Hello,

We sell electronics kits to schools and hobbyists, and we want a small two-wheel robot car chassis under our own name. Customers put it together at home with a screwdriver and a small spanner, then add their own batteries, motor driver, controller and sensors. It must be cheap. We expect to sell about 20,000 a year.

It has to drive straight, steer and turn on the spot on dry indoor floors. With 0.3 kg of batteries and boards on it, it should reach 0.45 m/s on the level and climb a 10 degree ramp. Supply is 6 V from four AA cells. The usual driver boards give at most 1.5 A to each motor.

Driving in any direction, it should stay within 160 mm long, 150 mm wide and 75 mm high. Bare, it should weigh less than 220 g. Boards and sensors come from many makers, mostly with M3 screws, so give them plenty of places. Pupils should be able to see what happens underneath from above.

Our customers already own spares for the common TT gear motor, so drives and wheels must interchange with it: shaft 5.4 mm with 3.7 mm flats, 37 mm tip to tip; case 18.8 mm wide; two 3.1 mm mounting holes 17.5 mm apart, 20.3 mm from the axle. Wheels should go on and off by hand. Each wheel's travel must be readable in steps of 12 mm or less with the common optical fork, 14 mm wide with a 5 mm gap.

Our contract manufacturer is a typical toy and hobby maker. It can machine, mould, print, press, cut and bend, in plastics, rubber, wood and metal, and it buys standard hardware and small motors from the usual trade suppliers.

Regards,
Product manager, education kits

# The design

**What the floor and the ramp ask**

Chassis and payload together come to about 0.5 kg, or 4.9 N. On a 10 degree ramp the slope takes 4.9 × sin 10° = 0.85 N. Rolling drag, at 5 percent of the weight, adds 0.25 N. That is 1.1 N in all, or 0.55 N for each of two driven wheels. With a wheel of 67 mm this is 0.55 × 33.5 = 18 N mm per wheel. The speed target of 0.45 m/s needs 128 rpm.

**Two driven wheels and a caster**

Unequal wheel speeds steer the car, and opposite speeds turn it on the spot, so no steering gear is needed. Four driven wheels would do the same. But a second pair of gear motors (60 g) and wheels (55 g), less the caster (29 g), would take the chassis from about 197 to 283 g, over the limit.

The third support could be a plain skid. Placed 60 mm behind the axle it would carry about 1.5 N on the level, and at a friction of 0.3 it would drag with 0.45 N. That is a quarter of the 1.8 N that both wheels give at their rated torque. A swivel caster avoids this.

**A deck above the motors**

The deck lies on top of the gearboxes, with its underside at 33.5 + 11.5 = 45 mm. Under the gearboxes it would have to lie below 22 mm, which leaves no room for a caster with a useful roller, and the boards would have to fit between the motors. Above them, the top is free but for the heads of the motor tabs and the caster's nuts, and the wheels still stand highest, at 67 mm.

The deck is clear acrylic, 135.4 × 75.6 × 2 mm, so the drive can be seen through it. It is laser-cut: that needs no tool, and the hole pattern can follow the boards that customers use. Six 4 mm holes in two rows, four more at the corners, two side slots and a curved slot at the nose take M3 screws at many spacings.

The payload of 3 N hardly bends it. Taken as a beam of 68 mm between tabs and caster, it sees 3 × 68 / 4 = 51 N mm. Across the row of holes and the side slots 54 mm of width is left, so the stress is 51 × 6 / (54 × 2²) = 1.4 MPa, or about 4 at the edge of a hole, against acrylic's 70 or so. Knocks and overtightened nuts matter more to acrylic than this load.

**Hanging the gear motors**

Each gear motor hangs between two acrylic tabs that drop through the deck and rest on it by their heads. Two M3 × 30 screws go through tabs and gearbox. The tab holes are 3.6 mm, so the gearbox can be pushed up against the deck before its screws are tightened. Wheel loads then pass straight from gearbox to deck. Below the gearbox the tabs run on to 7 mm above the floor, as skids for the nose.

**Gearing inside the TT outline**

At 6 V a size 130 motor draws about 1.2 A stalled, which suits the driver. Directly on the wheel it would give, gear losses aside, 80 / 47.6 = 1.7 N mm, a tenth of what the ramp asks. Four stages, 8:25, 14:30, 12:32 and 12:32, give 47.6 to 1. The wheel then turns at 240 rpm free, at 150 rpm under its rated 30 N mm, and stalls at 80 N mm. These motor figures are estimates to be tested.

The first stage is a crown gear, since the motor lies across the axle. The others fold back and forth between two axes 11 mm apart, which fits them into a case 18.8 mm wide. One axis is a fixed 2 mm pin. The other is the output shaft itself, made in two halves joined by a 2.5 mm steel pin with squared ends. The second gear runs freely on that pin, while wheel and encoder disc turn together.

The last mesh is loaded most: 80 N mm at a pitch radius of 8 mm is 10 N. With all axial play used up, about 1.5 mm of face is still engaged. At module 0.5 and a form factor of 0.3 this gives 10 / (1.5 × 0.5 × 0.3) = 44 MPa, below acetal's strength of about 65 MPa. At the rated 30 N mm it is 17 MPa. How many starts and stalls the teeth stand has yet to be worked out from acetal's fatigue strength.

All gears are moulded acetal, which runs on steel and in ABS with a little grease. The case halves are moulded ABS, drafted and about 1.3 mm thick. Complete gear motors can be bought to this pattern, but 40,000 a year should carry moulds, which the costing has to show, so only the motor, its leads, the gear pin and the case screws are bought. A stretched TPU strap pulls the motor into the case, and ribs grip its flats.

**Wheels, discs and the optical fork**

Rim and disc are moulded ABS. The shaft's flats drive them, and six short crush ribs at its tip hold them. A hollow rubber tyre is stretched over the rim.

The disc has 20 slots, so one slot is π × 67 / 20 = 10.5 mm of travel. It is 3 mm thick and stands 9.5 mm from the centre line, amid a cross-shaped window in the deck. Its top reaches 46.5 mm, just below the deck's upper face. The optical fork straddles it from above, 0.5 mm clear of the gearbox. With the disc at 10 mm it would touch.

**A caster that carries its load off centre**

Four brass standoffs of 12 mm set the caster plate at 33 mm. The roller is 25.6 mm across and trails by 13 mm.

On the level the caster carries up to 2 N. It is worst when the ramp leans the load toward it while the roller still points to the motors: about 3 N.

The load acts outside the upper ball circle of 7.7 mm radius, so one row of balls would let the fork tip. A second row, in a cup under the fork's crown, takes that moment. Plate, fork and cup are pressed from 0.9 mm steel and zinc plated. A headed kingpin seats on its shoulder, which leaves 0.25 mm of play in the races.

**Leads**

Each motor has two solder lugs, and the factory solders a 200 mm lead to each. The lugs face outward and lie 15 mm ahead of the wheels' front edge, so they can be reached with the wheels on. The leads go up through a 14.5 mm hole between the gearboxes. Their ends are tinned, for a driver with screw terminals.

**Building it and taking it apart**

The factory solders the leads to each motor and builds the gear motor in its open base, with every mesh in view, then closes the lid with two screws and hooks on the strap. It also stretches the tyres on, and builds the caster upside down, with grease to hold the balls.

The customer pushes on the discs, drops in the tabs, offers up the gear motors and screws them. The caster follows on its standoffs. The wheels go on last, with two fingers round the gearbox, because they hide the mounting screws. Those screw heads stand 0.5 mm short of the wheel, and end play can take 0.2 mm of that. They face the open inside of the rim, so a little tilt in the bearings does no harm.

**Check against the brief**

- Driving straight, steering and turning on the spot: to be tested, with the customer's own controller.
- Size: met. It is 141 mm long with the caster trailing, 132.4 mm wide and 67 mm high, against 160, 150 and 75.
- Mass: met by adding up the groups, which gives about 197 g with the leads, of the 220 allowed. It must still be weighed.
- Speed: 150 rpm gives 0.53 m/s, and the level needs less than the rated torque. It takes 0.25 × 33.5 / 2 = 4 N mm per wheel, so 128 rpm needs only some 3.5 V at the motor, which leaves room for the drop in driver and cells. To be tested.
- Ramp: 18 N mm needed, 30 rated. The tyres need a friction of 1.1 / 2.9 = 0.4 with the caster trailing, and 1.1 / 1.8 = 0.6 while its roller points to the motors; if they slip, they need a softer rubber. Loaded, the centre of mass lies about 19 mm behind the axle and 46 mm up, so it should stand to some 22 degrees. To be tested.
- Current: about 1.2 A per motor against 1.5 A. To be tested.
- TT interchange: met on case width, holes and shaft. With a draft of half a degree the shaft's flats would taper from 3.7 to 3.55 mm at the tip, and its round sides from 5.4 to 5.25 mm, which would loosen customers' own wheels. So both are moulded parallel, and the sockets of rim and disc are matched to them with a draft of only 0.2 degrees, which makes ejection harder. Their play of 0.1 mm at the mouth closes to 0.04 mm at the shaft's tip, where the ribs grip. The grip of customers' own wheels is to be tested.
- Travel steps: met, 10.5 mm against 12.
- Optical fork: met on width and gap, missed on its fixing. Centred on the disc, the fork ends 9.5 + 7 = 16.5 mm from the centre line, and the gearbox begins at 17 mm. But it needs glue or a bracket until there is an M3 hole beside each window, placed to suit the common fork boards. Where their own holes lie has to be measured first. Less than about 13 mm from the fork's middle, a nut under the deck would strike the disc, and a bracket would have to be designed. The window reaches 11 mm fore and aft of the fork's middle, so it may have to be shortened to make room for the hole.
- Wheels by hand: about 35 N expected. To be tested.
- Places for boards, and the view from above: met, though the two front corner holes lie over the motors, where no nut fits under the deck, and have to move clear of them.
- Home assembly: met with a screwdriver and a spanner, since the factory solders the leads to the lugs, for a little more labour.
- Volume: met on moulds. Even single cavities make only 40,000 shots a year, and a steel mould lasts for several hundred thousand.
- Cost: not costed. Pieces, tools and labour have to be added up before release, and the gear motor compared with a bought one.

Weak spots that stay open: bare, the motors nearly balance the caster, and the car noses over on a slope of about 5 degrees. With 100 g of cells midway between axle and caster it should stand to about 16. Even with the full payload, a thrust of 4.9 × 19 / 46 = 2 N in reverse tips it onto its nose, and the stalled motors can give 4.8 N, so the customer's controller has to start and brake gently. The buyer has yet to be asked whether that will do; if not, the axle must move forward. A sheet in the box has to ask for half a second or more between rest and full output. From rest to 0.84 m/s, the free speed, that is 1.7 m/s², or 0.5 × 1.7 = 0.85 N on the level. Backing up the ramp adds another 0.85 N, which leaves only 0.3 N. If the car still noses over, the motor tabs touch the floor at about 21 degrees, with 6 mm left under the motors, which would strike it at about 29 without them. The foot of a 10 degree ramp passes below the tabs. They are brittle, and about 30 N sideways at the foot would snap one, so they need a tougher sheet, such as PETG. Wheels must come off to reach the mounting screws. The caster's races are soft steel: the pressure under the balls at 3 N must be worked out, and the races case-hardened if it would dent them. Nothing is sealed, and the only stop is the switch that the customer fits.

The model that follows has no fixing for the fork boards yet, and can't be released without one. Spare TT wheels, a real fork, full reverse and hard stops are to be tried on it.

design.py (build123d, millimetres) builds the pieces and their assembly, and ends with product, the parts list, where each made piece names the folder of its shop programs. Its other words: bodies: what moves as one, the first standing still; joins: how the copies of a body hold; joints: a tree, each at 0 in the pose drawn; couples: gears, screws, belts and cables; rolls: how it runs on the floor; order: each copy with the way it comes from, and how far; show: about six seconds of the product at work; along: threaded on before the wire is fixed; carries: the load of its use; yearly: how many are made in a year; spec: the ratings, loads, sizes and flows of such a product; drives: what moves each axis; tools: tool points with their payload; tolerances: datums, sizes and fits that matter, by piece. Part 1 of 2:

FILE: design.py
"""Two-wheel acrylic robot car chassis, compact version: deck, two TT gear motors, two wheels and a swivel caster."""

import math

from build123d import *


# Deck: a disc with two straight sides. The motors point to -x, which is forward.
DECK_D, DECK_W, DECK_T = 135.4, 75.6, 2
M3, M3_CLEAR, SLOT_PLAY = 3, 3.2, 0.3
SPARE_HOLE_D, SPARE_PITCH, SPARE_ROWS_X = 4, 15.5, (-51.5, 24.8)
CORNER_HOLE_X, SIDE_ROW_Y = 52.3, 32.4
SIDE_SLOT_X, SIDE_SLOT_L, LONG_SLOT_W = 25.5, 36, 4.8
NOSE_SLOT_R, NOSE_SLOT_ANGLE = 61.2, 40
CABLE_HOLE_X, CABLE_HOLE_D = -31, 14.5
WINDOW_Y, WINDOW_ARMS, WINDOW_R = 9.5, ((22, 8), (7.6, 15)), 0.5
AXLE_X, GEARBOX_Y = -12, 26.4

# Motor tab
TAB_T, TAB_STEM_W, TAB_STEM_END, TAB_HEAD_W, TAB_HEAD_H, TAB_R = 2.5, 12, 26.5, 16.5, 6, 2  # the stem ends 7 above the floor, as a skid for the nose
TAB_HOLE_D = 3.6  # ISO 273 coarse, so that the gearbox is set against the deck before its screws are tightened

# Gear case: origin amid the output shaft, x along the motor, z out toward the wheel
CASE_W, CASE_H, CASE_NOSE, CASE_BACK, CASE_R, CASE_EDGE_R = 18.8, 23, 11.2, -26, 4.5, 0.8
WALL, SEAM = 1.3, 1.4
DRAFT, PIN_DRAFT, SOCKET_DRAFT, SHUT_OFF_DRAFT = 1, 0.55, 0.2, 3
MOUNT_X, MOUNT_PITCH, MOUNT_D, MOUNT_BOSS_D = -20.3, 17.5, 3.1, 5.4  # TT gear motor mounting holes
NECK_END, NECK_D, NECK_FLATS, NECK_PLAY = -38.5, 22.6, 17.4, 0.2
HOOK_X, HOOK_L, HOOK_TOP_L, HOOK_W, HOOK_H = -31.6, 3.6, 1.8, 4.4, 2
LUG_L, LUG_W, LUG_HOLE_D = 5, 5, 2.8
KNOB_D, KNOB_H = 4, 2  # the locating knob, which houses the end of the gear pin
NECK_RIB_PITCH, NECK_RIB_L, NECK_GRIP = 7, 8, 0.06  # two ribs in each half grip the motor across its flats
PEGS, PEG_D, PEG_H, PEG_PLAY, PEG_BOSS_D = ((8.2, 8.5), (-24.1, 9.3)), 1.8, 2.4, 0.15, 3.8
CASE_SCREW_X, CASE_SCREW_Y, CASE_SCREW_D, CASE_SCREW_L = -23.2, 5.4, 2, 14
SCREW_CLEAR_D, SCREW_PILOT_D, SCREW_BOSS_D, SCREW_SINK_D, SCREW_SINK = 2.35, 1.65, 5, 4.1, 2.6
PIN_D, GEAR_PIN_L, PIN_ROOM = 2, 18, 0.4  # the gear pin is pressed home in the base, and has room over it in the lid
PIN_BOSS_D, PRESS_BOSS_D, THRUST_POST_D = 4.2, 5.2, 2

# Fits of the moulded parts, on the diameter. ABS grips by crush ribs in a seat that has play, which spares the hub
PRESS, SEAT, RUN = 0.05, 0.1, 0.15
PIN_CRUSH, RIB_R, RIB_RAMP, RIB_PITCH = 0.2, 0.4, 0.8, 2.4
HUB_CRUSH, HUB_GRIP_L = 0.1, 1.6  # wheel and disc grip the shaft's tip only, and go on and off with about 35 N
ROTOR_FLOAT, PIN_FLOAT, SHAFT_FLOAT = 0.1, 0.15, 0.2  # at each thrust face in the motor, on the gear pin and on the output axis
GATE_R, GATE_SINK_D, GATE_SINK = 4.2, 2.2, 0.4  # gates lie in dimples, so that their stubs rub nothing

# Gear train: 8:25, 14:30, 12:32 and 12:32 give 47.6 to 1. The large gears have long teeth, to stay in mesh through all the play.
# Each gear is (teeth, profile shift, tip diameter, root diameter)
MODULE, PRESSURE_ANGLE, BACKLASH, CENTRES = 0.5, 20, 0.1, 11
MOTOR_PINION, CROWN_TEETH = (8, 0.35, 5.3, 3.1), 25
CROWN_PINION, SECOND_WHEEL = (14, 0.2, 8.2, 5.7), (30, -0.2, 16, 13.5)
SLOW_PINION, SLOW_WHEEL = (12, 0.3, 7.3, 4.8), (32, -0.3, 16.9, 14.4)
CROWN_Z, SECOND_Z, THIRD_Z, OUTPUT_Z, TRAIN_TOP = -4.4, -0.8, 3.1, 5.3, 7.2  # the back of each gear, and the top of the third
CROWN_WEB, SECOND_FACE, THIRD_FACE, OUTPUT_FACE = 1.3, 2.2, 1.5, 2.2
CROWN_ROOT_Z, CROWN_TIP_Z = -2.9, -1.8  # the crown gear rests on its post and can't give way, so its mesh has the most backlash
CROWN_TOOTH = ((6.2, 1.1, 0.42), (7.25, 1.6, 0.2))  # radius, root width and tip width at each end of a tooth
MOTOR_PINION_X, MOTOR_PINION_L, MOTOR_PINION_HUB_L = -21.4, 4.8, 2.4
THRUST_D, THRUST_H = 4.6, 0.2
WEB_SLOTS, WEB_SLOT_R, WEB_SLOT_W, WEB_SLOT_ANGLE = 3, 5.3, 1, 65

# Output shaft: the TT standard, 5.4 with flats of 3.7
SHAFT_D, SHAFT_FLATS, SHAFT_L, FLAT_L, SHAFT_PLAY = 5.4, 3.7, 37, 8, 0.2
END_BORE_D, END_BORE_L, COLLAR_D, COLLAR_T, LEAD_IN = 1.9, 5, 7, 1, 0.3
OUTPUT_PIN_D, OUTPUT_PIN_L, SQUARE_AF, SQUARE_D, SQUARE_L = 2.5, 25, 2, 2.4, 5.7  # as strong in bending as the shaft's flats
LAND_L = 1.5  # each socket grips the pin on two such lands, the round and the tip of the square

# Motor, size 130: origin on the front face, shaft along +z, lugs on +y. Its commutator is one ring and its coils one piece
MOTOR_X, MOTOR_D, MOTOR_FLATS, MOTOR_L, CAN_L, CAN_T, MOTOR_EDGE_R = -26.5, 20, 15, 25, 20.4, 0.5, 1.5
FRONT_BOSS_D, FRONT_BOSS_H, REAR_BOSS_D, REAR_BOSS_H, MOTOR_SHAFT_OUT = 6, 1.6, 10, 2, 9.5
CAN_TAB_W, CAN_TAB_L, CAP_NOTCH_W, CAP_NOTCH_L, CAP_WALL = 2, 1.6, 4.4, 2.4, 1.4
ARMATURE_D, ARMATURE_Z, ARMATURE_L, POLE_W, POLE_ANGLE, SHOE_T = 13, -13.5, 8.5, 2, 96, 1
MAGNET_GAP, MAGNET_L, MAGNET_ANGLE = 0.4, 12, 92
COIL_R, COIL_L, COIL_T, COMMUTATOR_D, COMMUTATOR_L = 2.4, 2.6, 1.9, 4, 6
LUG_T, LUG_STRIP_W, LUG_Z, LUG_EYE_X, LUG_EYE_D, BRUSH_X = 0.2, 2.2, -22, 6.6, 1.1, 3.4
BRUSH_PRELOAD = 0.2  # the commutator bends each leaf aside by so much

# Motor strap
STRAP_T, STRAP_W, STRAP_RING_D, STRAP_END_W, STRAP_BAR, STRAP_WINDOW = 1, 9.5, 14.6, 12.4, 2.3, 5
STRAP_STRETCH = 0.5  # each leg is so much too short, and pulls the motor against the bulkhead

# Encoder disc
DISC_D, DISC_T, DISC_SLOTS, DISC_SLOT_R, DISC_SLOT_W = 26, 3, 20, (7.2, 11.4), (1, 1.4)

# Wheel: origin amid the inner face, z outward
WHEEL_D, WHEEL_W, WHEEL_Y = 67, 25, 41.2
RIM_R, RIM_WALL, BAND_H, BEAD_W = 26, 1.2, 0.7, 2.4
LIP_R, LEDGE_R, LEDGE_Z, LEDGE_T = 23.1, 20.5, 20, 1.4
SPOKES, SPOKE_FACE_Z, SPOKE_BACK_Z, SPOKE_TIP_W, SPOKE_VALLEY_R, SPOKE_FILLET, SPOKE_EDGE_R = 5, 23.4, 16, 5.6, 11, 3, 0.6
DISH_R, DISH_FLOOR_Z, CAP_D, CAP_Z, DIMPLE_R, DIMPLE_D, HUB_D = 8.7, 19.8, 9.4, 20.8, 15, 1.2, 8.6
TREAD_H, TREAD_WALL, TREAD_R, SHOULDER_R, TYRE_STRETCH, TREAD_PITCHES = 0.7, 1.5, 32, 1.2, 0.55, 24
BLOCK_L, BLOCK_SLANT, BLOCK_TOP_R, MIDDLE_ROW, SHOULDER_ROW = 6, 2.4, 12, (1.1, 5.9), (7.6, 11.9)
WHEEL_TURN = {-1: 45, 1: 24}

# Caster: origin amid the top of the plate, the fork trailing to +x
CASTER_X, CASTER_HOLES, CASTER_TURN = 47.6, (23.6, 30), 180
SHEET_T, PLATE_EAR_R, PLATE_EAR_ANGLE, PLATE_WAIST, PLATE_SWELL = 0.9, 4.2, 110, 1.6, 0.3
BALL_D, BALLS, RACE_R, BALL_Z = 2.5, 18, 7.7, -2.5  # the upper row carries the load
LOWER_BALLS, LOWER_RACE_R, RACE_PLAY = 12, 5, 0.25  # the lower row, in the cup, holds the fork against tipping
PLATE_BOSS_R, PLATE_VALLEY, PLATE_SEAT_R, PLATE_DEPTH, PRESS_R = 14.3, (10.9, 2), 4.6, 1.7, 2.2
FORK_R, FORK_GAP, FORK_EDGE_R, FORK_WAIST_R = 11.8, 14.2, 2.4, 2
FORK_SKIRT_Z, FORK_KNEE_R, FORK_BACK, FORK_TAIL, FORK_EYE_R = -8, 9, 16.5, 14, 4.8
GROOVE_EDGE_R, GROOVE_DEPTH, FORK_LIP_R, FORK_LIP_DEPTH = 9.3, 0.35, 2.9, 0.6  # the walls of the crown's two grooves
FORK_PLAY, CASTER_PLAY = 0.3, 0.1  # the fork runs on the balls alone, clear of kingpin and plate
CUP_R, CUP_RIM_R, CUP_DEPTH = 8.8, 8, 1.2
TRAIL, ROLLER_D, ROLLER_W, ROLLER_EDGE_R, ROLLER_CROWN = 13, 25.6, 13, 1.2, 0.3
ROLLER_CORING, ROLLER_WEB = (5.6, 8.8), 2.8  # cored out for an even wall
ROLLER_THRUST_R = 3.2  # only this ring meets the fork; the hub round it is sunk, and takes the gate
ROLLER_GATE_R, ROLLER_GATE_D, ROLLER_GATE_STUB = 4.4, 2.2, 0.3  # a gate wide enough to pack the thick wall, clipped below the thrust ring
KINGPIN_D, KINGPIN_HEAD, KINGPIN_TAIL_D, KINGPIN_SET = 5, (10, 1.3), 3.6, (5.6, 1.1)
AXLE_D, AXLE_HEAD, AXLE_TAIL_D, AXLE_SET = 4, (7.5, 1.3), 3.2, (6, 1.2)
STANDOFF_AF, STANDOFF_L, STANDOFF_STUD, STANDOFF_BORE = 4.7, 12, 6, 7  # the tapped depth is the stock one

# Screws and nuts; a head is (diameter, height)
MOUNT_SCREW_L, CASTER_SCREW_L, M3_HEAD, CASE_SCREW_HEAD, NUT_AF, NUT_H = 30, 6, (5.6, 2.4), (3.8, 1.6), 5.5, 2.4
CASTER_SCREW_HEAD, CASTER_SCREW_FLANGE = (5.2, 2.2), (7, 0.6)

# Sizes that follow
AXLE_Z = WHEEL_D / 2
DECK_Z = AXLE_Z + CASE_H / 2
TAB_X = AXLE_X + MOUNT_X
FLOOR = CASE_W / 2 - WALL
FLAT_Z = SHAFT_L / 2 - FLAT_L
DISC_Y = WINDOW_Y - DISC_T / 2  # amid its window, for an optical fork 14 wide with a gap of 5
GEAR_PIN_Z = -FLOOR
HUB_Z = GEARBOX_Y + FLAT_Z - WHEEL_Y
COMMUTATOR_END = CAP_WALL - MOTOR_L + ROTOR_FLOAT + COMMUTATOR_L
CASTER_Z = DECK_Z - STANDOFF_L
ROLLER_Z = ROLLER_D / 2 - CASTER_Z
PLATE_SEAT_Z = -PLATE_DEPTH - SHEET_T
GROOVE_Z = BALL_Z - BALL_D / 2
FORK_TOP = GROOVE_Z + GROOVE_DEPTH
FORK_SEAT_Z = PLATE_SEAT_Z - FORK_PLAY
CUP_Z = FORK_SEAT_Z - SHEET_T - RACE_PLAY - BALL_D
KINGPIN_Z = CUP_Z - SHEET_T
FORK_W = FORK_GAP + 2 * SHEET_T
SLOW_RATIO = SLOW_WHEEL[0] / SLOW_PINION[0]
SECOND_RATIO = SECOND_WHEEL[0] / CROWN_PINION[0]
CROWN_RATIO = CROWN_TEETH / MOTOR_PINION[0]
BASE, LID = -1, 1
SIDES = (-1, 1)
ON_FLOOR = (Align.CENTER, Align.CENTER, Align.MIN)


def polar(radius, degrees):
    return radius * math.cos(math.radians(degrees)), radius * math.sin(math.radians(degrees))


def lean(height, degrees=DRAFT):
    """How far a drafted face leans over that height."""
    return height * math.tan(math.radians(degrees))


def both_sides(x, y):
    return (x, -y), (x, y)


def two_flats(diameter, flats):
    with BuildSketch() as section:
        Circle(diameter / 2)
        Rectangle(diameter, flats, mode=Mode.INTERSECT)
    return section.sketch


def sector(inner, outer, angle):
    """Part of a ring, about +x."""
    with BuildSketch() as section:
        Circle(outer)
        Circle(inner, mode=Mode.SUBTRACT)
        Polygon((0, 0), polar(2 * outer, -angle / 2), (2 * outer, 0), polar(2 * outer, angle / 2), align=None, mode=Mode.INTERSECT)
    return section.sketch


def crush_rib(start, length, taper):
    """A round rib for a socket whose mouth is at z = 0. A ramp leads up to its full height, which it has from start on."""
    foot = start - RIB_RAMP
    with BuildPart() as rib:
        with BuildSketch(Plane.XZ):
            Polygon((0, foot), (RIB_R / 2, foot), (RIB_R + lean(start, taper), start), (RIB_R + lean(length, taper), length), (0, length), align=None)
        revolve(axis=Axis.Z)
    return rib.part


def gate_sink():
    """The dimple for a gate, in a face at z = 0 that looks down."""
    with BuildPart() as sink:
        Cone(GATE_SINK_D / 2, GATE_SINK_D / 2 - GATE_SINK / 2, GATE_SINK, align=ON_FLOOR)
    return sink.part


def bore(diameter, length):
    """A hole that rises from its mouth at z = 0, with a lead-in."""
    with BuildPart() as hole:
        Cylinder(diameter / 2, length, align=ON_FLOOR)
        Cone(diameter / 2 + LEAD_IN, diameter / 2, LEAD_IN, align=ON_FLOOR)
    return hole.part


def shaft_socket(length):
    """The room in a hub for the TT output shaft, from its mouth at z = 0: a lead-in, a slip fit whose flats drive, and six crush ribs at the shaft's tip.
    The shaft is parallel, so the draft is slight and only takes up play; past the tip the room is narrower than the ribs."""
    seat = min(length, FLAT_L)
    rib = crush_rib(FLAT_L - LEAD_IN - HUB_GRIP_L, seat, 0)
    with BuildPart() as hub:
        Cylinder(SHAFT_D, length, align=ON_FLOOR)
        extrude(two_flats(SHAFT_D + SEAT, SHAFT_FLATS + SEAT), seat, taper=SOCKET_DRAFT, mode=Mode.SUBTRACT)
        if length > seat:
            with BuildSketch(Plane.XY.offset(seat)):
                add(two_flats(SHAFT_D - 2 * HUB_CRUSH, SHAFT_FLATS - 2 * HUB_CRUSH))
            extrude(amount=length - seat, taper=PIN_DRAFT, mode=Mode.SUBTRACT)
        chamfer(hub.faces().sort_by(Axis.Z)[0].inner_wires()[0].edges(), LEAD_IN)
        with GridLocations(RIB_PITCH, SHAFT_FLATS - HUB_CRUSH + 2 * RIB_R, 2, 2):
            add(rib)
        with GridLocations(SHAFT_D - HUB_CRUSH + 2 * RIB_R, 0, 2, 1):
            add(rib)
    with BuildPart() as room:
        Cylinder(SHAFT_D - LEAD_IN, length, align=ON_FLOOR)
        add(hub.part, mode=Mode.SUBTRACT)
    return room.part


# ---------------------------------------------------------------- deck and tabs


def make_deck():
    with BuildPart() as deck:
        with BuildSketch():
            Circle(DECK_D / 2)
            Rectangle(DECK_D, DECK_W, mode=Mode.INTERSECT)
            # motor tabs: a slot inside each gearbox, a notch outside it
            with Locations(*both_sides(TAB_X, GEARBOX_Y)), GridLocations(0, CASE_W + TAB_T, 1, 2):
                Rectangle(TAB_STEM_W + SLOT_PLAY, TAB_T + SLOT_PLAY, mode=Mode.SUBTRACT)
            # windows for the encoder discs and their optical forks
            with BuildSketch(mode=Mode.SUBTRACT) as windows:
                with Locations(*both_sides(AXLE_X, WINDOW_Y)):
                    for arm in WINDOW_ARMS:
                        Rectangle(*arm)
                fillet(windows.vertices(), WINDOW_R)
            with Locations((CABLE_HOLE_X, 0)):
                Circle(CABLE_HOLE_D / 2, mode=Mode.SUBTRACT)
            with Locations((CASTER_X, 0)), GridLocations(*CASTER_HOLES, 2, 2):
                Circle(M3_CLEAR / 2, mode=Mode.SUBTRACT)
            # holes and slots for the buyer's boards and sensors
            with Locations(*[(x, 0) for x in SPARE_ROWS_X]), GridLocations(0, SPARE_PITCH, 1, 3):
                Circle(SPARE_HOLE_D / 2, mode=Mode.SUBTRACT)
            with GridLocations(2 * CORNER_HOLE_X, 2 * SIDE_ROW_Y, 2, 2):
                Circle(SPARE_HOLE_D / 2, mode=Mode.SUBTRACT)
            with Locations(*both_sides(SIDE_SLOT_X, SIDE_ROW_Y)):
                SlotOverall(SIDE_SLOT_L, LONG_SLOT_W, mode=Mode.SUBTRACT)
            with BuildLine(mode=Mode.PRIVATE):
                nose = CenterArc((0, 0), NOSE_SLOT_R, 180 - NOSE_SLOT_ANGLE / 2, NOSE_SLOT_ANGLE)
            SlotArc(nose, LONG_SLOT_W, mode=Mode.SUBTRACT)
        extrude(amount=DECK_T)
    return deck.part


def make_motor_tab():
    """Origin between its two holes; the head rests on the deck."""
    shoulder = CASE_H / 2 + DECK_T
    with BuildPart() as tab:
        with BuildSketch() as outline:
            with Locations((0, -TAB_STEM_END)):
                Rectangle(TAB_STEM_W, TAB_STEM_END + shoulder, align=(Align.CENTER, Align.MIN))
            with Locations((0, shoulder)):
                Rectangle(TAB_HEAD_W, TAB_HEAD_H, align=(Align.CENTER, Align.MIN))
            rows = outline.vertices().group_by(Axis.Y)
            fillet(rows[0] + rows[-1], TAB_R)
            with GridLocations(0, MOUNT_PITCH, 1, 2):
                Circle(TAB_HOLE_D / 2, mode=Mode.SUBTRACT)
        extrude(amount=TAB_T / 2, both=True)
    return tab.part


# ---------------------------------------------------------------- gear case


def case_depth(half):
    return CASE_W / 2 - half * SEAM


def barrel(half, diameter, flats, start, end):
    """One half's share of a flatted barrel along x. In the base its sides run on to the seam with draft."""
    radius = diameter / 2
    with BuildPart() as body:
        with BuildSketch(Plane.YZ.offset(start)):
            Circle(radius)
            if half == BASE:
                y, z = polar(radius, -DRAFT)
                top = y + lean(SEAM - z)
                Polygon((-y, z), (y, z), (top, SEAM), (-top, SEAM), align=None)
            with Locations((0, (SEAM + half * flats / 2) / 2)):
                Rectangle(2 * diameter, flats / 2 - half * SEAM, mode=Mode.INTERSECT)
        extrude(amount=end - start)
    return body.part


def case_outside(half):
    """The outer shape of a case half, still solid."""
    depth, neck = case_depth(half), half * NECK_FLATS / 2
    with BuildPart() as case:
        with BuildSketch(Plane.XY.offset(SEAM)) as outline:
            with Locations((CASE_BACK, 0)):
                Rectangle(CASE_NOSE - CASE_BACK, CASE_H, align=(Align.MIN, Align.CENTER))
            fillet(outline.vertices().group_by(Axis.X)[-1], CASE_R)
        extrude(amount=half * depth, taper=DRAFT)
        face = case.faces().sort_by(Axis.Z)[-1 if half == LID else 0]
        fillet(face.edges().filter_by(lambda edge: edge.center().X > CASE_BACK + 1), CASE_EDGE_R)
        add(barrel(half, NECK_D, NECK_FLATS, NECK_END, CASE_BACK + WALL / 2))
        split(bisect_by=Plane((NECK_END, 0, SEAM), z_dir=(1, 0, -half * lean(1, SHUT_OFF_DRAFT))))
        # hook for the strap, with a ramp behind it
        with BuildSketch(Plane.XY.offset(neck)):
            with Locations((HOOK_X, 0)):
                Rectangle(HOOK_L, HOOK_W, align=(Align.MAX, Align.CENTER))
        with BuildSketch(Plane.XY.offset(neck + half * HOOK_H)):
            with Locations((HOOK_X - lean(HOOK_H), 0)):
                Rectangle(HOOK_TOP_L, HOOK_W - 2 * lean(HOOK_H), align=(Align.MAX, Align.CENTER))
        loft()
        if half == BASE:
            # end lug, and sinks for the screw heads
            with BuildSketch(Plane.XY.offset(SEAM)):
                with Locations((CASE_NOSE - WALL / 2, 0)):
                    Rectangle(LUG_L + WALL / 2, LUG_W, align=(Align.MIN, Align.CENTER))
            extrude(amount=-2 * SEAM, taper=DRAFT)
            with BuildSketch(Plane.XY.offset(-CASE_W / 2)):
                with Locations(*both_sides(CASE_SCREW_X, CASE_SCREW_Y)):
                    Circle(SCREW_SINK_D / 2)
            extrude(amount=SCREW_SINK, taper=DRAFT, mode=Mode.SUBTRACT)
        else:
            # locating knob
            with Locations((-CENTRES, 0, CASE_W / 2)):
                Cone(KNOB_D / 2, KNOB_D / 2 - lean(KNOB_H), KNOB_H, align=ON_FLOOR)
            chamfer(case.edges().group_by(Axis.Z)[-1], LEAD_IN)
    return case.part


def case_shell(half):
    """What both halves share: gear room, motor seat, shaft bearing and mounting holes."""
    pin_seat, boss_d = (CROWN_Z, PRESS_BOSS_D) if half == BASE else (TRAIN_TOP + PIN_FLOAT, PIN_BOSS_D)
    with BuildPart() as neck_rib:
        Cylinder(RIB_R, NECK_RIB_L, align=ON_FLOOR)
        chamfer(neck_rib.edges().filter_by(GeomType.CIRCLE), RIB_R / 2)
    with BuildPart() as case:
        add(case_outside(half))
        with BuildSketch(Plane.XY.offset(SEAM)) as room:
            with Locations(((CASE_NOSE + CASE_BACK) / 2, 0)):
                Rectangle(CASE_NOSE - CASE_BACK - 2 * WALL, CASE_H - 2 * WALL)
            with Locations(*both_sides(MOUNT_X, MOUNT_PITCH / 2)):
                Circle(MOUNT_BOSS_D / 2, mode=Mode.SUBTRACT)
            with Locations(*both_sides(CASE_SCREW_X, CASE_SCREW_Y)):
                Circle(SCREW_BOSS_D / 2, mode=Mode.SUBTRACT)
            with Locations(*both_sides(*PEGS[0])):
                Circle(PEG_BOSS_D / 2, mode=Mode.SUBTRACT)
            # the corners behind the bosses are filled, and carry the pegs
            with Locations(*both_sides(CASE_NOSE, CASE_H / 2)):
                Rectangle(2 * (CASE_NOSE - PEGS[0][0]), CASE_H - 2 * PEGS[0][1], mode=Mode.SUBTRACT)
            with Locations(*both_sides(CASE_BACK, CASE_H / 2)):
                Rectangle(MOUNT_X + CASE_SCREW_X - 2 * CASE_BACK, CASE_H - CASE_SCREW_Y - MOUNT_PITCH / 2, mode=Mode.SUBTRACT)
            fillet(room.vertices(), WALL / 2)
        extrude(amount=half * (case_depth(half) - WALL), taper=DRAFT, mode=Mode.SUBTRACT)
        fillet(case.faces(Select.LAST).filter_by(Plane.XY).sort_by(Axis.Z)[-1 if half == LID else 0].edges(), WALL / 3)
        # seat of the 130 motor: its can, and its front boss in the bulkhead
        with BuildPart(mode=Mode.SUBTRACT):
            add(barrel(half, MOTOR_D + NECK_PLAY, MOTOR_FLATS + NECK_PLAY, NECK_END, CASE_BACK))
            split(bisect_by=Plane((MOTOR_X, 0, half * MOTOR_FLATS / 2), z_dir=(-1, 0, -half * lean(1))))
        add(barrel(half, FRONT_BOSS_D + RUN, CASE_W, MOTOR_X - WALL, CASE_SCREW_X + WALL), mode=Mode.SUBTRACT)
        # ribs that grip the can's flats, so that the pinion can't lift off the crown gear
        with Locations(*[Pos(x, y, half * ((MOTOR_FLATS - NECK_GRIP) / 2 + RIB_R)) * Rot(0, 90, 0) for x, y in both_sides(NECK_END + WALL, NECK_RIB_PITCH / 2)]):
            add(neck_rib.part)
        # boss for the gear pin
        with BuildSketch(Plane.XY.offset(half * FLOOR)):
            with Locations((-CENTRES, 0)):
                Circle(boss_d / 2)
        extrude(amount=pin_seat - half * FLOOR, taper=DRAFT)
        with Locations(Plane((0, 0, half * FLOOR), z_dir=(0, 0, half))):
            add(bore(SHAFT_D + SHAFT_PLAY, WALL), mode=Mode.SUBTRACT)
        with BuildSketch(Plane.XY.offset(half * CASE_W / 2)):
            with Locations(*both_sides(MOUNT_X, MOUNT_PITCH / 2)):
                Circle(MOUNT_D / 2)
        extrude(amount=-half * case_depth(half), taper=-PIN_DRAFT, mode=Mode.SUBTRACT)
    return case.part


def peg_places():
    return [place for peg in PEGS for place in both_sides(*peg)]


def make_case_base():
    with BuildPart() as peg:
        Cone(PEG_D / 2, PEG_D / 2 - lean(PEG_H), PEG_H, align=ON_FLOOR)
        chamfer(peg.edges().sort_by(Axis.Z)[-1], LEAD_IN)
    with BuildPart() as base:
        add(case_shell(BASE))
        with Locations(*[(x, y, SEAM) for x, y in peg_places()]):
            add(peg.part)
        # the tooth force seats the crown gear on the boss, and on this post under the motor pinion
        (inner, *_), (outer, *_) = CROWN_TOOTH
        with Locations((-CENTRES - (inner + outer) / 2, 0, -FLOOR)):
            Cone(THRUST_POST_D / 2 + lean(CROWN_Z + FLOOR), THRUST_POST_D / 2, CROWN_Z + FLOOR, align=ON_FLOOR)
        chamfer(base.edges(Select.LAST).sort_by(Axis.Z)[-1], LEAD_IN)
        # seat of the gear pin, with three crush ribs and a floor that stops it
        depth = CROWN_Z - GEAR_PIN_Z
        with Locations((-CENTRES, 0, CROWN_Z)):
            CounterSinkHole((PIN_D + SEAT) / 2, PIN_D / 2 + LEAD_IN, depth, 90)
            with PolarLocations((PIN_D - PIN_CRUSH) / 2 + RIB_R, 3):
                add(crush_rib(LEAD_IN + RIB_RAMP, depth, 0), rotation=(180, 0, 0))
        with BuildSketch(Plane.XY.offset(SEAM)):
            with Locations(*both_sides(CASE_SCREW_X, CASE_SCREW_Y)):
                Circle(SCREW_CLEAR_D / 2)
            with Locations((CASE_NOSE + LUG_L / 2, 0)):
                Circle(LUG_HOLE_D / 2)
        extrude(amount=-case_depth(BASE), taper=PIN_DRAFT, mode=Mode.SUBTRACT)
    return base.part


def make_case_lid():
    with BuildPart() as lid:
        add(case_shell(LID))
        with BuildSketch(Plane.XY.offset(SEAM)):
            with Locations(*peg_places()):
                Circle((PEG_D + PEG_PLAY) / 2)
        extrude(amount=2 * PEG_H, taper=PIN_DRAFT, mode=Mode.SUBTRACT)
        with BuildSketch(Plane.XY.offset(SEAM)):
            with Locations(*both_sides(CASE_SCREW_X, CASE_SCREW_Y)):
                Circle(SCREW_PILOT_D / 2)
        extrude(amount=case_depth(LID) - WALL, taper=PIN_DRAFT, mode=Mode.SUBTRACT)
        # bearing of the gear pin; it reaches into the knob
        mouth = TRAIN_TOP + PIN_FLOAT
        with Locations((-CENTRES, 0, mouth)):
            add(bore(PIN_D + RUN, GEAR_PIN_Z + GEAR_PIN_L + PIN_ROOM - mouth), mode=Mode.SUBTRACT)
    return lid.part


# ---------------------------------------------------------------- gear train


def spur(gear, turn=0):
    """Involute outline with round roots and a tooth on +x, turned by so many pitches."""
    teeth, shift, tip_d, root_d = gear
    pitch, alpha = MODULE * teeth / 2, math.radians(PRESSURE_ANGLE)
    base, tip, root = pitch * math.cos(alpha), tip_d / 2, root_d / 2
    thickness = MODULE * (math.pi / 2 + 2 * shift * math.tan(alpha)) - BACKLASH / 2

    def flank(radius, side):
        phi = math.acos(base / radius)
        return polar(radius, side * math.degrees(thickness / (2 * pitch) + math.tan(alpha) - alpha - math.tan(phi) + phi))

    step = 360 / teeth
    with BuildLine() as tooth:
        for side in SIDES:
            ThreePointArc(*[flank(radius, side) for radius in (base, 0.55 * base + 0.45 * tip, tip)])
        Line(flank(tip, -1), flank(tip, 1))
        ThreePointArc(flank(base, 1), polar(root, step / 2), Vector(flank(base, -1)).rotate(Axis.Z, step))
    with BuildSketch() as outline:
        make_face([edge.rotate(Axis.Z, (k + turn) * step) for k in range(teeth) for edge in tooth.edges()])
    return outline.sketch


def pinion_teeth(gear, length, turn=0):
    """A pinion from z = 0 up, its teeth chamfered at the end that the wheel slides onto."""
    with BuildPart() as pinion:
        Cylinder(gear[2] / 2 + SEAT, length, align=ON_FLOOR)
        chamfer(pinion.edges().sort_by(Axis.Z)[-1], LEAD_IN + SEAT)
        extrude(spur(gear, turn), length, dir=(0, 0, 1), mode=Mode.INTERSECT)
    return pinion.part


def make_motor_pinion():
    """Only the plain hub is a press fit: the thin ring under the teeth slips onto the shaft, and isn't stretched."""
    with BuildPart() as pinion:
        add(pinion_teeth(MOTOR_PINION, MOTOR_PINION_L))
        Cylinder(MOTOR_PINION[2] / 2 + SEAT / 2, MOTOR_PINION_HUB_L, align=ON_FLOOR)
        add(bore(PIN_D - PRESS, MOTOR_PINION_L), mode=Mode.SUBTRACT)
        with Locations((0, 0, MOTOR_PINION_HUB_L)):
            Cylinder((PIN_D + PRESS) / 2, MOTOR_PINION_L, align=ON_FLOOR, mode=Mode.SUBTRACT)
    return pinion.part


def make_crown_gear():
    (inner, *_), (outer, *_) = CROWN_TOOTH
    root, tip, height = CROWN_ROOT_Z - CROWN_Z, CROWN_TIP_Z - CROWN_Z, THIRD_Z - PIN_FLOAT - CROWN_Z
    with BuildPart() as tooth:
        for radius, root_w, tip_w in CROWN_TOOTH:
            with BuildSketch(Plane.YZ.offset(radius)):
                Polygon((-root_w / 2, root), (root_w / 2, root), (tip_w / 2, tip), (-tip_w / 2, tip), align=None)
        loft()
        Cylinder(outer, 2 * tip, mode=Mode.INTERSECT)
    with BuildPart() as gear:
        Cylinder(outer, root, align=ON_FLOOR)
        with Locations((0, 0, CROWN_WEB)):
            Cone(inner - root + CROWN_WEB, inner, root - CROWN_WEB, align=ON_FLOOR, mode=Mode.SUBTRACT)
        with PolarLocations(0, CROWN_TEETH):
            add(tooth.part)
        add(pinion_teeth(CROWN_PINION, SECOND_Z + SECOND_FACE + SHAFT_FLOAT - CROWN_Z, 0.5))
        Cylinder(PIN_BOSS_D / 2, height, align=ON_FLOOR)
        add(bore(PIN_D + RUN, height), mode=Mode.SUBTRACT)
        with Locations((GATE_R, 0)):
            add(gate_sink(), mode=Mode.SUBTRACT)
    return gear.part


def compound_gear(wheel, face, height, pin, thrust=0):
    with BuildPart() as gear:
        extrude(spur(wheel), face, dir=(0, 0, 1))
        add(pinion_teeth(SLOW_PINION, height - thrust, 0.5))
        Cylinder(THRUST_D / 2, height, align=ON_FLOOR)
        add(bore(pin + RUN, height), mode=Mode.SUBTRACT)
        with Locations((GATE_R, 0)):
            add(gate_sink(), mode=Mode.SUBTRACT)
    return gear.part


def make_second_gear():
    """A thrust boss keeps the ends of its pinion's teeth off the output gear."""
    return compound_gear(SECOND_WHEEL, SECOND_FACE, OUTPUT_Z - SHAFT_FLOAT - SECOND_Z, OUTPUT_PIN_D, THRUST_H)


def make_third_gear():
    return compound_gear(SLOW_WHEEL, THIRD_FACE, TRAIN_TOP - THIRD_Z, PIN_D)


def pin_socket(start):
    """The room for one end of the output pin, from its mouth at start. The tapered square turns the pin into line,
    and the two lands bite only over the last 1.3, when the output gear's teeth are already in mesh."""
    tip, tight = OUTPUT_PIN_L / 2, (OUTPUT_PIN_D - PRESS) / 2
    shoulder = tip - SQUARE_L + SEAT
    square = [(shoulder, OUTPUT_PIN_D + SEAT), (shoulder + 2 * LEAD_IN, SQUARE_AF + SEAT), (tip - LAND_L - LEAD_IN, SQUARE_AF + PRESS), (tip - LAND_L, SQUARE_AF - PRESS), (tip, SQUARE_AF - PRESS)]
    with BuildPart() as socket:
        for z, across in square:
            with BuildSketch(Plane.XY.offset(z)):
                Rectangle(across, across)
        loft(ruled=True)
        Cylinder(tight, tip, align=ON_FLOOR, mode=Mode.INTERSECT)
        land = shoulder - LAND_L
        with BuildSketch(Plane.XZ):
            guide = [(tight + PRESS + lean(land - start, PIN_DRAFT), start + LEAD_IN), (tight + PRESS, land - LEAD_IN)] if start < OUTPUT_Z else []
            Polygon((0, start), (OUTPUT_PIN_D / 2 + LEAD_IN, start), *guide, (tight, max(land, start + LEAD_IN)), (tight, shoulder), (0, shoulder), align=None)
        revolve(axis=Axis.Z)
    return socket.part


def shaft_end(start, collar):
    """One half of the output shaft, from start to its tip on +z, with a thrust collar that ends under the case's wall."""
    thrust = FLOOR - SHAFT_FLOAT
    with BuildPart() as shaft:
        with BuildSketch(Plane.XY.offset(FLAT_Z)):
            add(two_flats(SHAFT_D, SHAFT_FLATS))
        extrude(amount=FLAT_L)  # parallel, so that spare TT wheels fit to the tip
        chamfer(shaft.edges().group_by(Axis.Z)[-1], LEAD_IN)
        with Locations((0, 0, thrust)):
            Cylinder(SHAFT_D / 2, FLAT_Z - thrust, align=ON_FLOOR)
        with Locations((0, 0, thrust - collar)):
            Cylinder(COLLAR_D / 2, collar, align=ON_FLOOR)
        with BuildSketch(Plane.XY.offset(thrust - collar)):
            Circle(SHAFT_D / 2)
        extrude(amount=start - thrust + collar, taper=DRAFT)
        with BuildSketch(Plane.XY.offset(SHAFT_L / 2)):
            Circle(END_BORE_D / 2)
        extrude(amount=-END_BORE_L, taper=PIN_DRAFT, mode=Mode.SUBTRACT)
        add(pin_socket(start), mode=Mode.SUBTRACT)
    return shaft.part


def make_output_gear():
    with BuildPart() as gear:
        with BuildSketch(Plane.XY.offset(OUTPUT_Z)):
            add(spur(SLOW_WHEEL))
            Circle(THRUST_D / 2, mode=Mode.SUBTRACT)
            with BuildLine(mode=Mode.PRIVATE):
                slot = CenterArc((0, 0), WEB_SLOT_R, -WEB_SLOT_ANGLE / 2, WEB_SLOT_ANGLE)
            with PolarLocations(0, WEB_SLOTS):
                SlotArc(slot, WEB_SLOT_W, mode=Mode.SUBTRACT)
        extrude(amount=OUTPUT_FACE)
        add(shaft_end(OUTPUT_Z, FLOOR - SHAFT_FLOAT - OUTPUT_Z - OUTPUT_FACE))
        # the gate lies between two slots, outside the second gear's pinion
        with Locations((-WEB_SLOT_R, 0, OUTPUT_Z)):
            add(gate_sink(), mode=Mode.SUBTRACT)
    return gear.part


def make_encoder_shaft():
    """The inner half of the output shaft; the second gear rests on its end."""
    return shaft_end(SHAFT_FLOAT - SECOND_Z, COLLAR_T)


def output_pin_profile():
    """The output pin before its ends are squared, as (radius, z): round where it carries the second gear and enters the sockets, and pointed."""
    tip, end, point = OUTPUT_PIN_L / 2, SQUARE_D / 2, LEAD_IN + SEAT
    half = [(OUTPUT_PIN_D / 2, tip - SQUARE_L - SEAT), (end, tip - SQUARE_L), (end, tip - point), (end - point, tip), (0, tip)]
    return [(r, -z) for r, z in reversed(half)] + half


def make_output_pin():
    with BuildPart() as pin:
        with BuildSketch(Plane.XZ):
            Polygon(*output_pin_profile(), align=None)
        revolve(axis=Axis.Z)
        with BuildSketch(*[Plane.XY.offset(way * (OUTPUT_PIN_L - SQUARE_L) / 2) for way in SIDES]):
            Circle(OUTPUT_PIN_D)
            Rectangle(SQUARE_AF, SQUARE_AF, mode=Mode.SUBTRACT)
        extrude(amount=SQUARE_L / 2, both=True, mode=Mode.SUBTRACT)
    return pin.part


def make_gear_pin():
    with BuildPart() as pin:
        Cylinder(PIN_D / 2, GEAR_PIN_L, align=ON_FLOOR)
        chamfer(pin.edges().filter_by(GeomType.CIRCLE), PIN_D / 10)
    return pin.part


def make_encoder_disc():
    (inner, outer), (narrow, wide) = DISC_SLOT_R, DISC_SLOT_W
    length = GEARBOX_Y - FLAT_Z - DISC_Y  # its hub stops on the shoulder of the shaft's flats
    with BuildSketch() as slot:
        Polygon((inner, -narrow / 2), (outer, -wide / 2), (outer, wide / 2), (inner, narrow / 2), align=None)
        fillet(slot.vertices(), LEAD_IN)
    with BuildPart() as disc:
        with BuildSketch():
            Circle(DISC_D / 2)
            with PolarLocations(0, DISC_SLOTS):
                add(slot.sketch, mode=Mode.SUBTRACT)
        extrude(amount=DISC_T)
        with Locations((0, 0, DISC_T)):
            Cylinder(HUB_D / 2, length - DISC_T, align=ON_FLOOR)
        with Locations((0, 0, length)):
            add(shaft_socket(length), rotation=(180, 0, 0), mode=Mode.SUBTRACT)
    return disc.part


# ---------------------------------------------------------------- motor (bought) and strap


def make_motor_can():
    with BuildPart() as can:
        extrude(two_flats(MOTOR_D, MOTOR_FLATS), -CAN_L)
        fillet(can.edges().group_by(Axis.Z)[-1], MOTOR_EDGE_R)
        Cylinder(FRONT_BOSS_D / 2, FRONT_BOSS_H, align=ON_FLOOR)
        with BuildPart(mode=Mode.SUBTRACT) as room:
            with BuildSketch(Plane.XY.offset(-CAN_T)):
                add(two_flats(MOTOR_D - 2 * CAN_T, MOTOR_FLATS - 2 * CAN_T))
            extrude(amount=-CAN_L)
            fillet(room.edges().group_by(Axis.Z)[-1], MOTOR_EDGE_R - CAN_T)
        Hole(FRONT_BOSS_D / 2 - CAN_T)
        # two tabs, lanced between slits and bent into the end cap's notches
        with PolarLocations(MOTOR_D / 2, 2), GridLocations(0, (CAP_NOTCH_W + CAN_TAB_W) / 2, 1, 2), Locations((0, 0, -CAN_L)):
            Box(4 * CAN_T, (CAP_NOTCH_W - CAN_TAB_W) / 2, 2 * CAN_TAB_L, mode=Mode.SUBTRACT)
        with PolarLocations(MOTOR_D / 2 - CAN_T, 2), Locations((0, 0, -CAN_L)):
            Box(CAN_T * 1.6, CAN_TAB_W, CAN_TAB_L, align=(Align.CENTER, Align.CENTER, Align.MAX))
    return can.part


def make_motor_bush():
    with BuildPart() as bush:
        Cylinder(FRONT_BOSS_D / 2 - CAN_T, FRONT_BOSS_H, align=ON_FLOOR)
        Hole((PIN_D + PRESS) / 2)
    return bush.part


def make_motor_magnet():
    with BuildPart() as magnet:
        with BuildSketch(Plane.XY.offset(ARMATURE_Z + ARMATURE_L / 2)):
            add(sector(ARMATURE_D / 2 + MAGNET_GAP, MOTOR_D / 2 - CAN_T, MAGNET_ANGLE))
        extrude(amount=MAGNET_L / 2, both=True)
    return magnet.part


def make_motor_brush():
    """A solder lug on the motor's flat, and the leaf that runs from it to the commutator."""
    flat, tip = MOTOR_FLATS / 2, COMMUTATOR_D / 2 - BRUSH_PRELOAD
    with BuildPart() as brush:
        with BuildSketch(Plane.XY.offset(LUG_Z)):
            Polygon((LUG_EYE_X, flat), (BRUSH_X, flat), (BRUSH_X, flat - 2 * CAP_WALL), (tip, tip), (tip, -tip / 2), (tip + LUG_T, -tip / 2), (tip + LUG_T, tip),
                    (BRUSH_X + LUG_T, flat - 2 * CAP_WALL), (BRUSH_X + LUG_T, flat - LUG_T), (LUG_EYE_X, flat - LUG_T), align=None)
        extrude(amount=LUG_STRIP_W / 2, both=True)
        with Locations(Pos(LUG_EYE_X, flat - LUG_T / 2, LUG_Z) * Rot(90, 0, 0)):
            Cylinder(LUG_STRIP_W / 2, LUG_T)
            Cylinder(LUG_EYE_D / 2, LUG_T, mode=Mode.SUBTRACT)
    return brush.part


def make_motor_end_cap():
    with BuildPart() as cap:
        with BuildSketch(Plane.XY.offset(-CAN_L)):
            add(two_flats(MOTOR_D, MOTOR_FLATS))
        extrude(amount=CAN_L - MOTOR_L)
        fillet(cap.edges().group_by(Axis.Z)[0], MOTOR_EDGE_R)
        with Locations((0, 0, -MOTOR_L - REAR_BOSS_H)):
            Cylinder(REAR_BOSS_D / 2, REAR_BOSS_H, align=ON_FLOOR)
        fillet(cap.edges().group_by(Axis.Z)[0], CAN_T)
        with Locations((0, 0, -MOTOR_L - REAR_BOSS_H)):
            Cylinder(REAR_BOSS_D / 2 - CAP_WALL, CAN_T, align=ON_FLOOR, mode=Mode.SUBTRACT)
        with BuildSketch(Plane.XY.offset(-CAN_L)):
            add(two_flats(MOTOR_D - 4 * CAP_WALL, MOTOR_FLATS - 2 * CAP_WALL))
        extrude(amount=CAN_L - MOTOR_L + CAP_WALL, mode=Mode.SUBTRACT)
        with PolarLocations(MOTOR_D / 2, 2), Locations((0, 0, -CAN_L)):
            Box(4 * CAN_T, CAP_NOTCH_W, 2 * CAP_NOTCH_L, mode=Mode.SUBTRACT)
        Hole((PIN_D + PRESS) / 2, MOTOR_L + REAR_BOSS_H)
        brush = make_motor_brush()
        add([brush, brush.mirror(Plane.YZ)], mode=Mode.SUBTRACT)
    return cap.part


def make_motor_rotor():
    """Shaft, three-pole armature and commutator."""
    tail = -MOTOR_L - REAR_BOSS_H
    with BuildPart() as rotor:
        with Locations((0, 0, tail)):
            Cylinder(PIN_D / 2, MOTOR_SHAFT_OUT - tail, align=ON_FLOOR)
        chamfer(rotor.edges().filter_by(GeomType.CIRCLE), LEAD_IN)
        with BuildSketch(Plane.XY.offset(ARMATURE_Z)):
            Circle(COMMUTATOR_D / 2)
            with PolarLocations(0, 3):
                Rectangle((ARMATURE_D - SHOE_T) / 2, POLE_W, align=(Align.MIN, Align.CENTER))
                add(sector(ARMATURE_D / 2 - SHOE_T, ARMATURE_D / 2, POLE_ANGLE))
        extrude(amount=ARMATURE_L)
        with Locations((0, 0, COMMUTATOR_END - COMMUTATOR_L)):
            Cylinder(COMMUTATOR_D / 2, COMMUTATOR_L, align=ON_FLOOR)
        with Locations((0, 0, -ROTOR_FLOAT - CAN_T)):
            Cylinder(COMMUTATOR_D / 2, CAN_T, align=ON_FLOOR)
    return rotor.part


def make_motor_winding():
    """A coil on each pole, and its lead to the commutator."""
    with BuildPart() as coil:
        with BuildSketch(Plane.YZ.offset(COIL_R)):
            with Locations((0, ARMATURE_Z + ARMATURE_L / 2)):
                RectangleRounded(POLE_W + 2 * COIL_T, ARMATURE_L + 2 * COIL_T, COIL_T)
                Rectangle(POLE_W, ARMATURE_L, mode=Mode.SUBTRACT)
        extrude(amount=COIL_L)
        with Locations((COIL_R + CAN_T, 0, COMMUTATOR_END)):
            Cylinder(CAN_T / 2, ARMATURE_Z - COMMUTATOR_END, align=ON_FLOOR)
    with BuildPart() as winding:
        with PolarLocations(0, 3):
            add(coil.part)
        Cylinder(ARMATURE_D / 2 - SHOE_T, 2 * MOTOR_L, mode=Mode.INTERSECT)
        with BuildSketch(Plane.XY.offset(COMMUTATOR_END)):
            Circle(COIL_R + 2 * CAN_T)
            Circle(COMMUTATOR_D / 2, mode=Mode.SUBTRACT)
        extrude(amount=-CAN_T)
    return winding.part


def strap_room(out=0):
    """What the strap wraps, seen along the motor's flats, grown by out."""
    cap, neck = MOTOR_FLATS / 2 + LUG_T + out, NECK_FLATS / 2 + out
    step, end = NECK_END - MOTOR_X, HOOK_X - MOTOR_X + STRAP_BAR
    side = [(cap, -MOTOR_L - out), (neck, step), (neck + lean(end - step), end)]
    with BuildSketch(Plane.YZ) as room:
        Polygon(*side, *[(-y, z) for y, z in reversed(side)], align=None)
        fillet(room.vertices().group_by(Axis.Y)[0], MOTOR_EDGE_R + LUG_T + out)
    return room.sketch


def make_motor_strap():
    """In the motor's own frame: a ring round the rear boss, and two legs with a window each."""
    hook, step = HOOK_X - MOTOR_X - STRAP_STRETCH, NECK_END - MOTOR_X
    with BuildPart() as strap:
        with BuildSketch(Plane.XY.offset(-MOTOR_L - STRAP_T)):
            Circle(STRAP_RING_D / 2)
            Rectangle(STRAP_W, NECK_D)
        extrude(amount=MOTOR_L + STRAP_T + step)
        with Locations((0, 0, step)):
            Box(STRAP_END_W, NECK_D, -step, align=ON_FLOOR)
        extrude(strap_room(STRAP_T), MOTOR_D, both=True, mode=Mode.INTERSECT)
        extrude(strap_room(), MOTOR_D, both=True, mode=Mode.SUBTRACT)
        Hole((REAR_BOSS_D + SEAT) / 2)
        with Locations((0, 0, hook - STRAP_WINDOW / 2)):
            Box(STRAP_WINDOW, NECK_D, STRAP_WINDOW, mode=Mode.SUBTRACT)
    return strap.part


# ---------------------------------------------------------------- wheel


def star(inset=0):
    """The five spokes at their back edge, one on +x."""
    tip, half = RIM_R - RIM_WALL / 2, 180 / SPOKES
    corners = [Vector(*point).rotate(Axis.Z, 2 * half * k) for k in range(SPOKES) for point in ((tip, -SPOKE_TIP_W / 2), (tip, SPOKE_TIP_W / 2), polar(SPOKE_VALLEY_R, half))]
    with BuildSketch() as outline:
        Polygon(*corners, align=None)
        fillet(outline.vertices().filter_by(lambda v: math.hypot(v.X, v.Y) < LEDGE_R), SPOKE_FILLET)
        if inset:
            offset(amount=-inset)
    return outline.sketch


def spoke_hollow(wall):
    """The room that leaves the spokes and the centre dish as a shell, open behind."""
    with BuildPart() as hollow:
        with BuildSketch(Plane.XY.offset(SPOKE_BACK_Z)):
            add(star(wall))
        extrude(amount=SPOKE_FACE_Z - wall - SPOKE_BACK_Z, taper=SHUT_OFF_DRAFT)
        with BuildSketch(Plane.XZ):
            floor = DISH_FLOOR_Z - wall
            Polygon((0, floor), (CAP_D / 2 + RIM_WALL + wall, floor), (DISH_R + 1.5 * wall, SPOKE_FACE_Z), (0, SPOKE_FACE_Z), align=None)
        revolve(axis=Axis.Z, mode=Mode.SUBTRACT)
    return hollow.part


def rim_profile():
    """The barrel's section as (radius, z): its outside, from the inner face to the outer, and its front, from the lip to the ledge."""
    seat, band = RIM_R - lean(BEAD_W), RIM_R + BAND_H
    outside = [(seat, 0), (RIM_R, BEAD_W), (band - lean(WHEEL_W / 2 - BEAD_W), BEAD_W + BAND_H / 2), (band, WHEEL_W / 2)]
    outside += [(r, WHEEL_W - z) for r, z in reversed(outside[:-1])]
    lip, groove = RIM_R - RIM_WALL, LEAD_IN
    front = [(lip + groove, WHEEL_W), (lip, WHEEL_W - 2 * groove), (lip - groove, WHEEL_W - 2 * groove), (lip - 2 * groove, WHEEL_W - groove),
             (LIP_R + groove, WHEEL_W - groove), (LIP_R, WHEEL_W - 2 * groove), (LIP_R - 2 * groove, LEDGE_Z), (LEDGE_R, LEDGE_Z)]
    return outside, front

def make_rim():
    outside, front = rim_profile()
    behind, inside = LEDGE_Z - LEDGE_T, RIM_R - RIM_WALL
    with BuildPart() as rim:
        with BuildSketch(Plane.XY.offset(SPOKE_BACK_Z)):
            add(star())
        extrude(amount=SPOKE_FACE_Z - SPOKE_BACK_Z)
        draft(rim.faces().filter_by(Plane.XY, reverse=True), Plane.XY.offset(SPOKE_BACK_Z), SHUT_OFF_DRAFT)
        fillet(rim.edges().group_by(Axis.Z)[-1], SPOKE_EDGE_R)
        # behind the ledge the spokes stop short of the barrel
        ledge = (LEDGE_R - lean(LEDGE_T, SHUT_OFF_DRAFT), behind)
        with BuildSketch(Plane.XZ):
            Polygon(ledge, (LEDGE_R - lean(LEDGE_Z, SHUT_OFF_DRAFT), 0), (RIM_R, 0), (RIM_R, behind), align=None)
        revolve(axis=Axis.Z, mode=Mode.SUBTRACT)
        with BuildSketch(Plane.XZ) as section:
            corner = (inside - lean(behind), behind)
            Polygon(*outside, *front, ledge, corner, (inside, 0), align=None)
            fillet([section.vertices().sort_by_distance(point)[0] for point in (corner, front[-2])], RIM_WALL / 2)
        revolve(axis=Axis.Z)
        add(spoke_hollow(RIM_WALL), mode=Mode.SUBTRACT)
        with BuildSketch(Plane.XY.offset(HUB_Z)):
            Circle(HUB_D / 2)
        extrude(amount=DISH_FLOOR_Z - HUB_Z, taper=-PIN_DRAFT)
        # centre dish with its cap, and a dimple on each spoke
        with BuildSketch(Plane.XZ):
            with BuildLine():
                floor = (CAP_D / 2 + RIM_WALL, DISH_FLOOR_Z)
                Polyline((DISH_R, SPOKE_FACE_Z), (0, SPOKE_FACE_Z), (0, CAP_Z), (CAP_D / 2 - LEAD_IN, CAP_Z), (CAP_D / 2, DISH_FLOOR_Z), floor)
                RadiusArc(floor, (DISH_R, SPOKE_FACE_Z), -DISH_R)
            make_face()
        revolve(axis=Axis.Z, mode=Mode.SUBTRACT)
        fillet(rim.edges(Select.LAST).filter_by(GeomType.CIRCLE).group_by(Axis.Z)[-1], SPOKE_EDGE_R)
        with BuildSketch(Plane.XY.offset(SPOKE_FACE_Z)):
            with PolarLocations(DIMPLE_R, SPOKES):
                Circle(DIMPLE_D / 2)
        extrude(amount=-LEAD_IN, taper=30, mode=Mode.SUBTRACT)
        # socket for the TT output shaft, cored on up to the cap
        with Locations((0, 0, HUB_Z)):
            add(shaft_socket(DISH_FLOOR_Z - RIM_WALL / 2 - HUB_Z), mode=Mode.SUBTRACT)
    return rim.part


def crown_radius(across, depth=0):
    """The radius of the tread, or of a layer so deep under it, that far from the middle of the tyre."""
    return WHEEL_D / 2 - TREAD_R + math.sqrt((TREAD_R - depth) ** 2 - across**2)


def tyre_section(depth, inset=0):
    """The crowned section, so deep under the tread and so far inside each side wall."""
    shoulder = crown_radius(WHEEL_W / 2 - inset, depth)
    with BuildSketch(Plane.XZ) as section:
        with BuildLine():
            Polyline((shoulder, inset), (0, inset), (0, WHEEL_W - inset), (shoulder, WHEEL_W - inset))
            ThreePointArc((shoulder, inset), (crown_radius(0, depth), WHEEL_W / 2), (shoulder, WHEEL_W - inset))
        make_face()
        fillet(section.vertices().group_by(Axis.X)[-1], SHOULDER_R)
    return section.sketch


def middle_block():
    """A slanted block of the tread; with its mirror image it makes a chevron."""
    with BuildPart() as block:
        for across, shift in zip(MIDDLE_ROW, (-BLOCK_SLANT / 2, BLOCK_SLANT / 2)):
            with BuildSketch(Plane.XY.offset(across)):
                with BuildLine():
                    top = ThreePointArc(*[(math.sqrt(crown_radius(across) ** 2 - y * y), y) for y in (shift - BLOCK_L / 2, shift, shift + BLOCK_L / 2)])
                    Polyline(top @ 1, (RIM_R, shift + BLOCK_L / 2), (RIM_R, shift - BLOCK_L / 2), top @ 0)
                make_face()
        loft(ruled=True)
    return block.part


def shoulder_block():
    """A square block of the tread, in line with the outer end of the slanted one."""
    near, far = SHOULDER_ROW
    start, angle = (math.degrees(length / crown_radius(near)) for length in ((BLOCK_SLANT - BLOCK_L) / 2, BLOCK_L))
    with BuildPart() as block:
        with BuildSketch(Plane.XZ.rotated((0, 0, start))):
            with BuildLine():
                top = RadiusArc((crown_radius(near), near), (crown_radius(far), far), -BLOCK_TOP_R)
                Polyline(top @ 0, (RIM_R, near), (RIM_R, far), top @ 1)
            make_face()
        revolve(axis=Axis.Z, revolution_arc=angle)
    return block.part


def make_tyre():
    blocks = [middle_block(), shoulder_block()]
    blocks += [block.mirror(Plane.XY) for block in blocks]
    with BuildPart() as tyre:
        revolve(tyre_section(TREAD_H), Axis.Z)
        with Locations((0, 0, WHEEL_W / 2)), PolarLocations(0, TREAD_PITCHES):
            add(blocks)
        revolve(tyre_section(TREAD_H + TREAD_WALL, BEAD_W), Axis.Z, mode=Mode.SUBTRACT)
        Hole(RIM_R - TYRE_STRETCH)
        sides = tyre.edges(Select.LAST).filter_by(GeomType.CIRCLE).sort_by(Axis.Z)
        chamfer([sides[0], sides[-1]], TYRE_STRETCH)
    return tyre.part


# ---------------------------------------------------------------- caster


def sheet_sides(points):
    """The upper and lower face of a pressed sheet as lines in (radius, z), from corners of its middle line that run outward."""
    sides = []
    for way in (1, -1):
        steps = [(Vector(b) - Vector(a)).normalized() for a, b in zip(points, points[1:])]
        normals = [Vector(-step.Y, step.X) * way for step in steps]
        corners = [Vector(p) + (a + b) * (SHEET_T / 2 / (1 + a.dot(b))) for p, a, b in zip(points, normals[:1] + normals, normals + normals[-1:])]
        radii = [PRESS_R - way * math.copysign(SHEET_T / 2, a.cross(b).Z) for a, b in zip(steps, steps[1:])]
        with BuildLine() as line:
            FilletPolyline(corners, radius=radii)
        sides.append(line.wire())
    return sides


def under(line, bottom):
    """The body of revolution between a line in (radius, z) and a level below it."""
    with BuildPart() as body:
        with BuildSketch(Plane.XZ):
            with BuildLine():
                add(line)
                start, end = sorted((line @ 0, line @ 1), key=lambda point: point.X)
                Polyline(start, (start.X, bottom), (end.X, bottom), end)
            make_face()
        revolve(axis=Axis.Z)
    return body.part


def plate_forms():
    """What lies under the plate's top face and under its lower face: seat, ball race, valley and flange."""
    corners = [(0, PLATE_DEPTH), (PLATE_SEAT_R, PLATE_DEPTH), (RACE_R, 0), PLATE_VALLEY, (PLATE_BOSS_R, 0), (4 * PLATE_BOSS_R, 0)]
    return [under(line, -ROLLER_D) for line in sheet_sides([(r, -SHEET_T / 2 - depth) for r, depth in corners])]


def plate_outline():
    """Four round ears; the long sides swell a little, and the short ones are waisted."""
    x, y = (pitch / 2 for pitch in CASTER_HOLES)
    with BuildSketch() as outline:
        with BuildLine():
            ear = CenterArc((x, y), PLATE_EAR_R, 0, PLATE_EAR_ANGLE)
            ThreePointArc(ear @ 1, (0, y + PLATE_EAR_R - PLATE_WAIST), (-(ear @ 1).X, (ear @ 1).Y))
            ThreePointArc(ear @ 0, (x + PLATE_EAR_R + PLATE_SWELL, 0), (x + PLATE_EAR_R, -y))
            mirror(ear, Plane.YZ)
            add([edge.rotate(Axis.Z, 180) for edge in edges()])
        make_face()
    return outline.sketch


def make_caster_plate():
    upper, lower = plate_forms()
    with BuildPart() as plate:
        extrude(plate_outline(), ROLLER_W, both=True)
        add(upper, mode=Mode.INTERSECT)
        add(lower, mode=Mode.SUBTRACT)
        Hole((KINGPIN_TAIL_D + CASTER_PLAY) / 2)
        with GridLocations(*CASTER_HOLES, 2, 2):
            Hole(M3_CLEAR / 2 + CASTER_PLAY)
    return plate.part


def race_forms(levels):
    """What lies under each face of a sheet that runs out flat from the axis, and then in S-curves through levels: (radius, z) of its upper face."""
    forms = []
    for depth in (0, SHEET_T):
        with BuildLine() as line:
            Line((0, levels[0][1] - depth), (levels[0][0], levels[0][1] - depth))
            for (r0, z0), (r1, z1) in zip(levels, levels[1:]):
                slope = Vector(polar(1, 2 * math.degrees(math.atan2(z1 - z0, r1 - r0))))
                turn = Vector((r0 + r1) / 2, (z0 + z1 - SHEET_T) / 2) + Vector(-slope.Y, slope.X) * (SHEET_T / 2 - depth)
                if z0 == z1:
                    Line((r0, z0 - depth), (r1, z1 - depth))
                else:
                    TangentArc((r0, z0 - depth), turn, tangent=(1, 0))
                    TangentArc(turn, (r1, z1 - depth), tangent=slope)
        forms.append(under(line.wire(), -CASTER_Z))
    return forms


def crown_forms():
    """The fork's crown: a groove underneath for the lower balls, and round it one on top for the upper balls."""
    return race_forms([(FORK_LIP_R, FORK_SEAT_Z - FORK_LIP_DEPTH), (LOWER_RACE_R, FORK_SEAT_Z), (RACE_R, GROOVE_Z), (GROOVE_EDGE_R, FORK_TOP)])


def cup_forms():
    """The cup: a floor that the kingpin's head backs, and a rim that keeps the lower balls in."""
    return race_forms([(LOWER_RACE_R, CUP_Z), (CUP_RIM_R, CUP_Z + CUP_DEPTH), (2 * FORK_R, CUP_Z + CUP_DEPTH)])
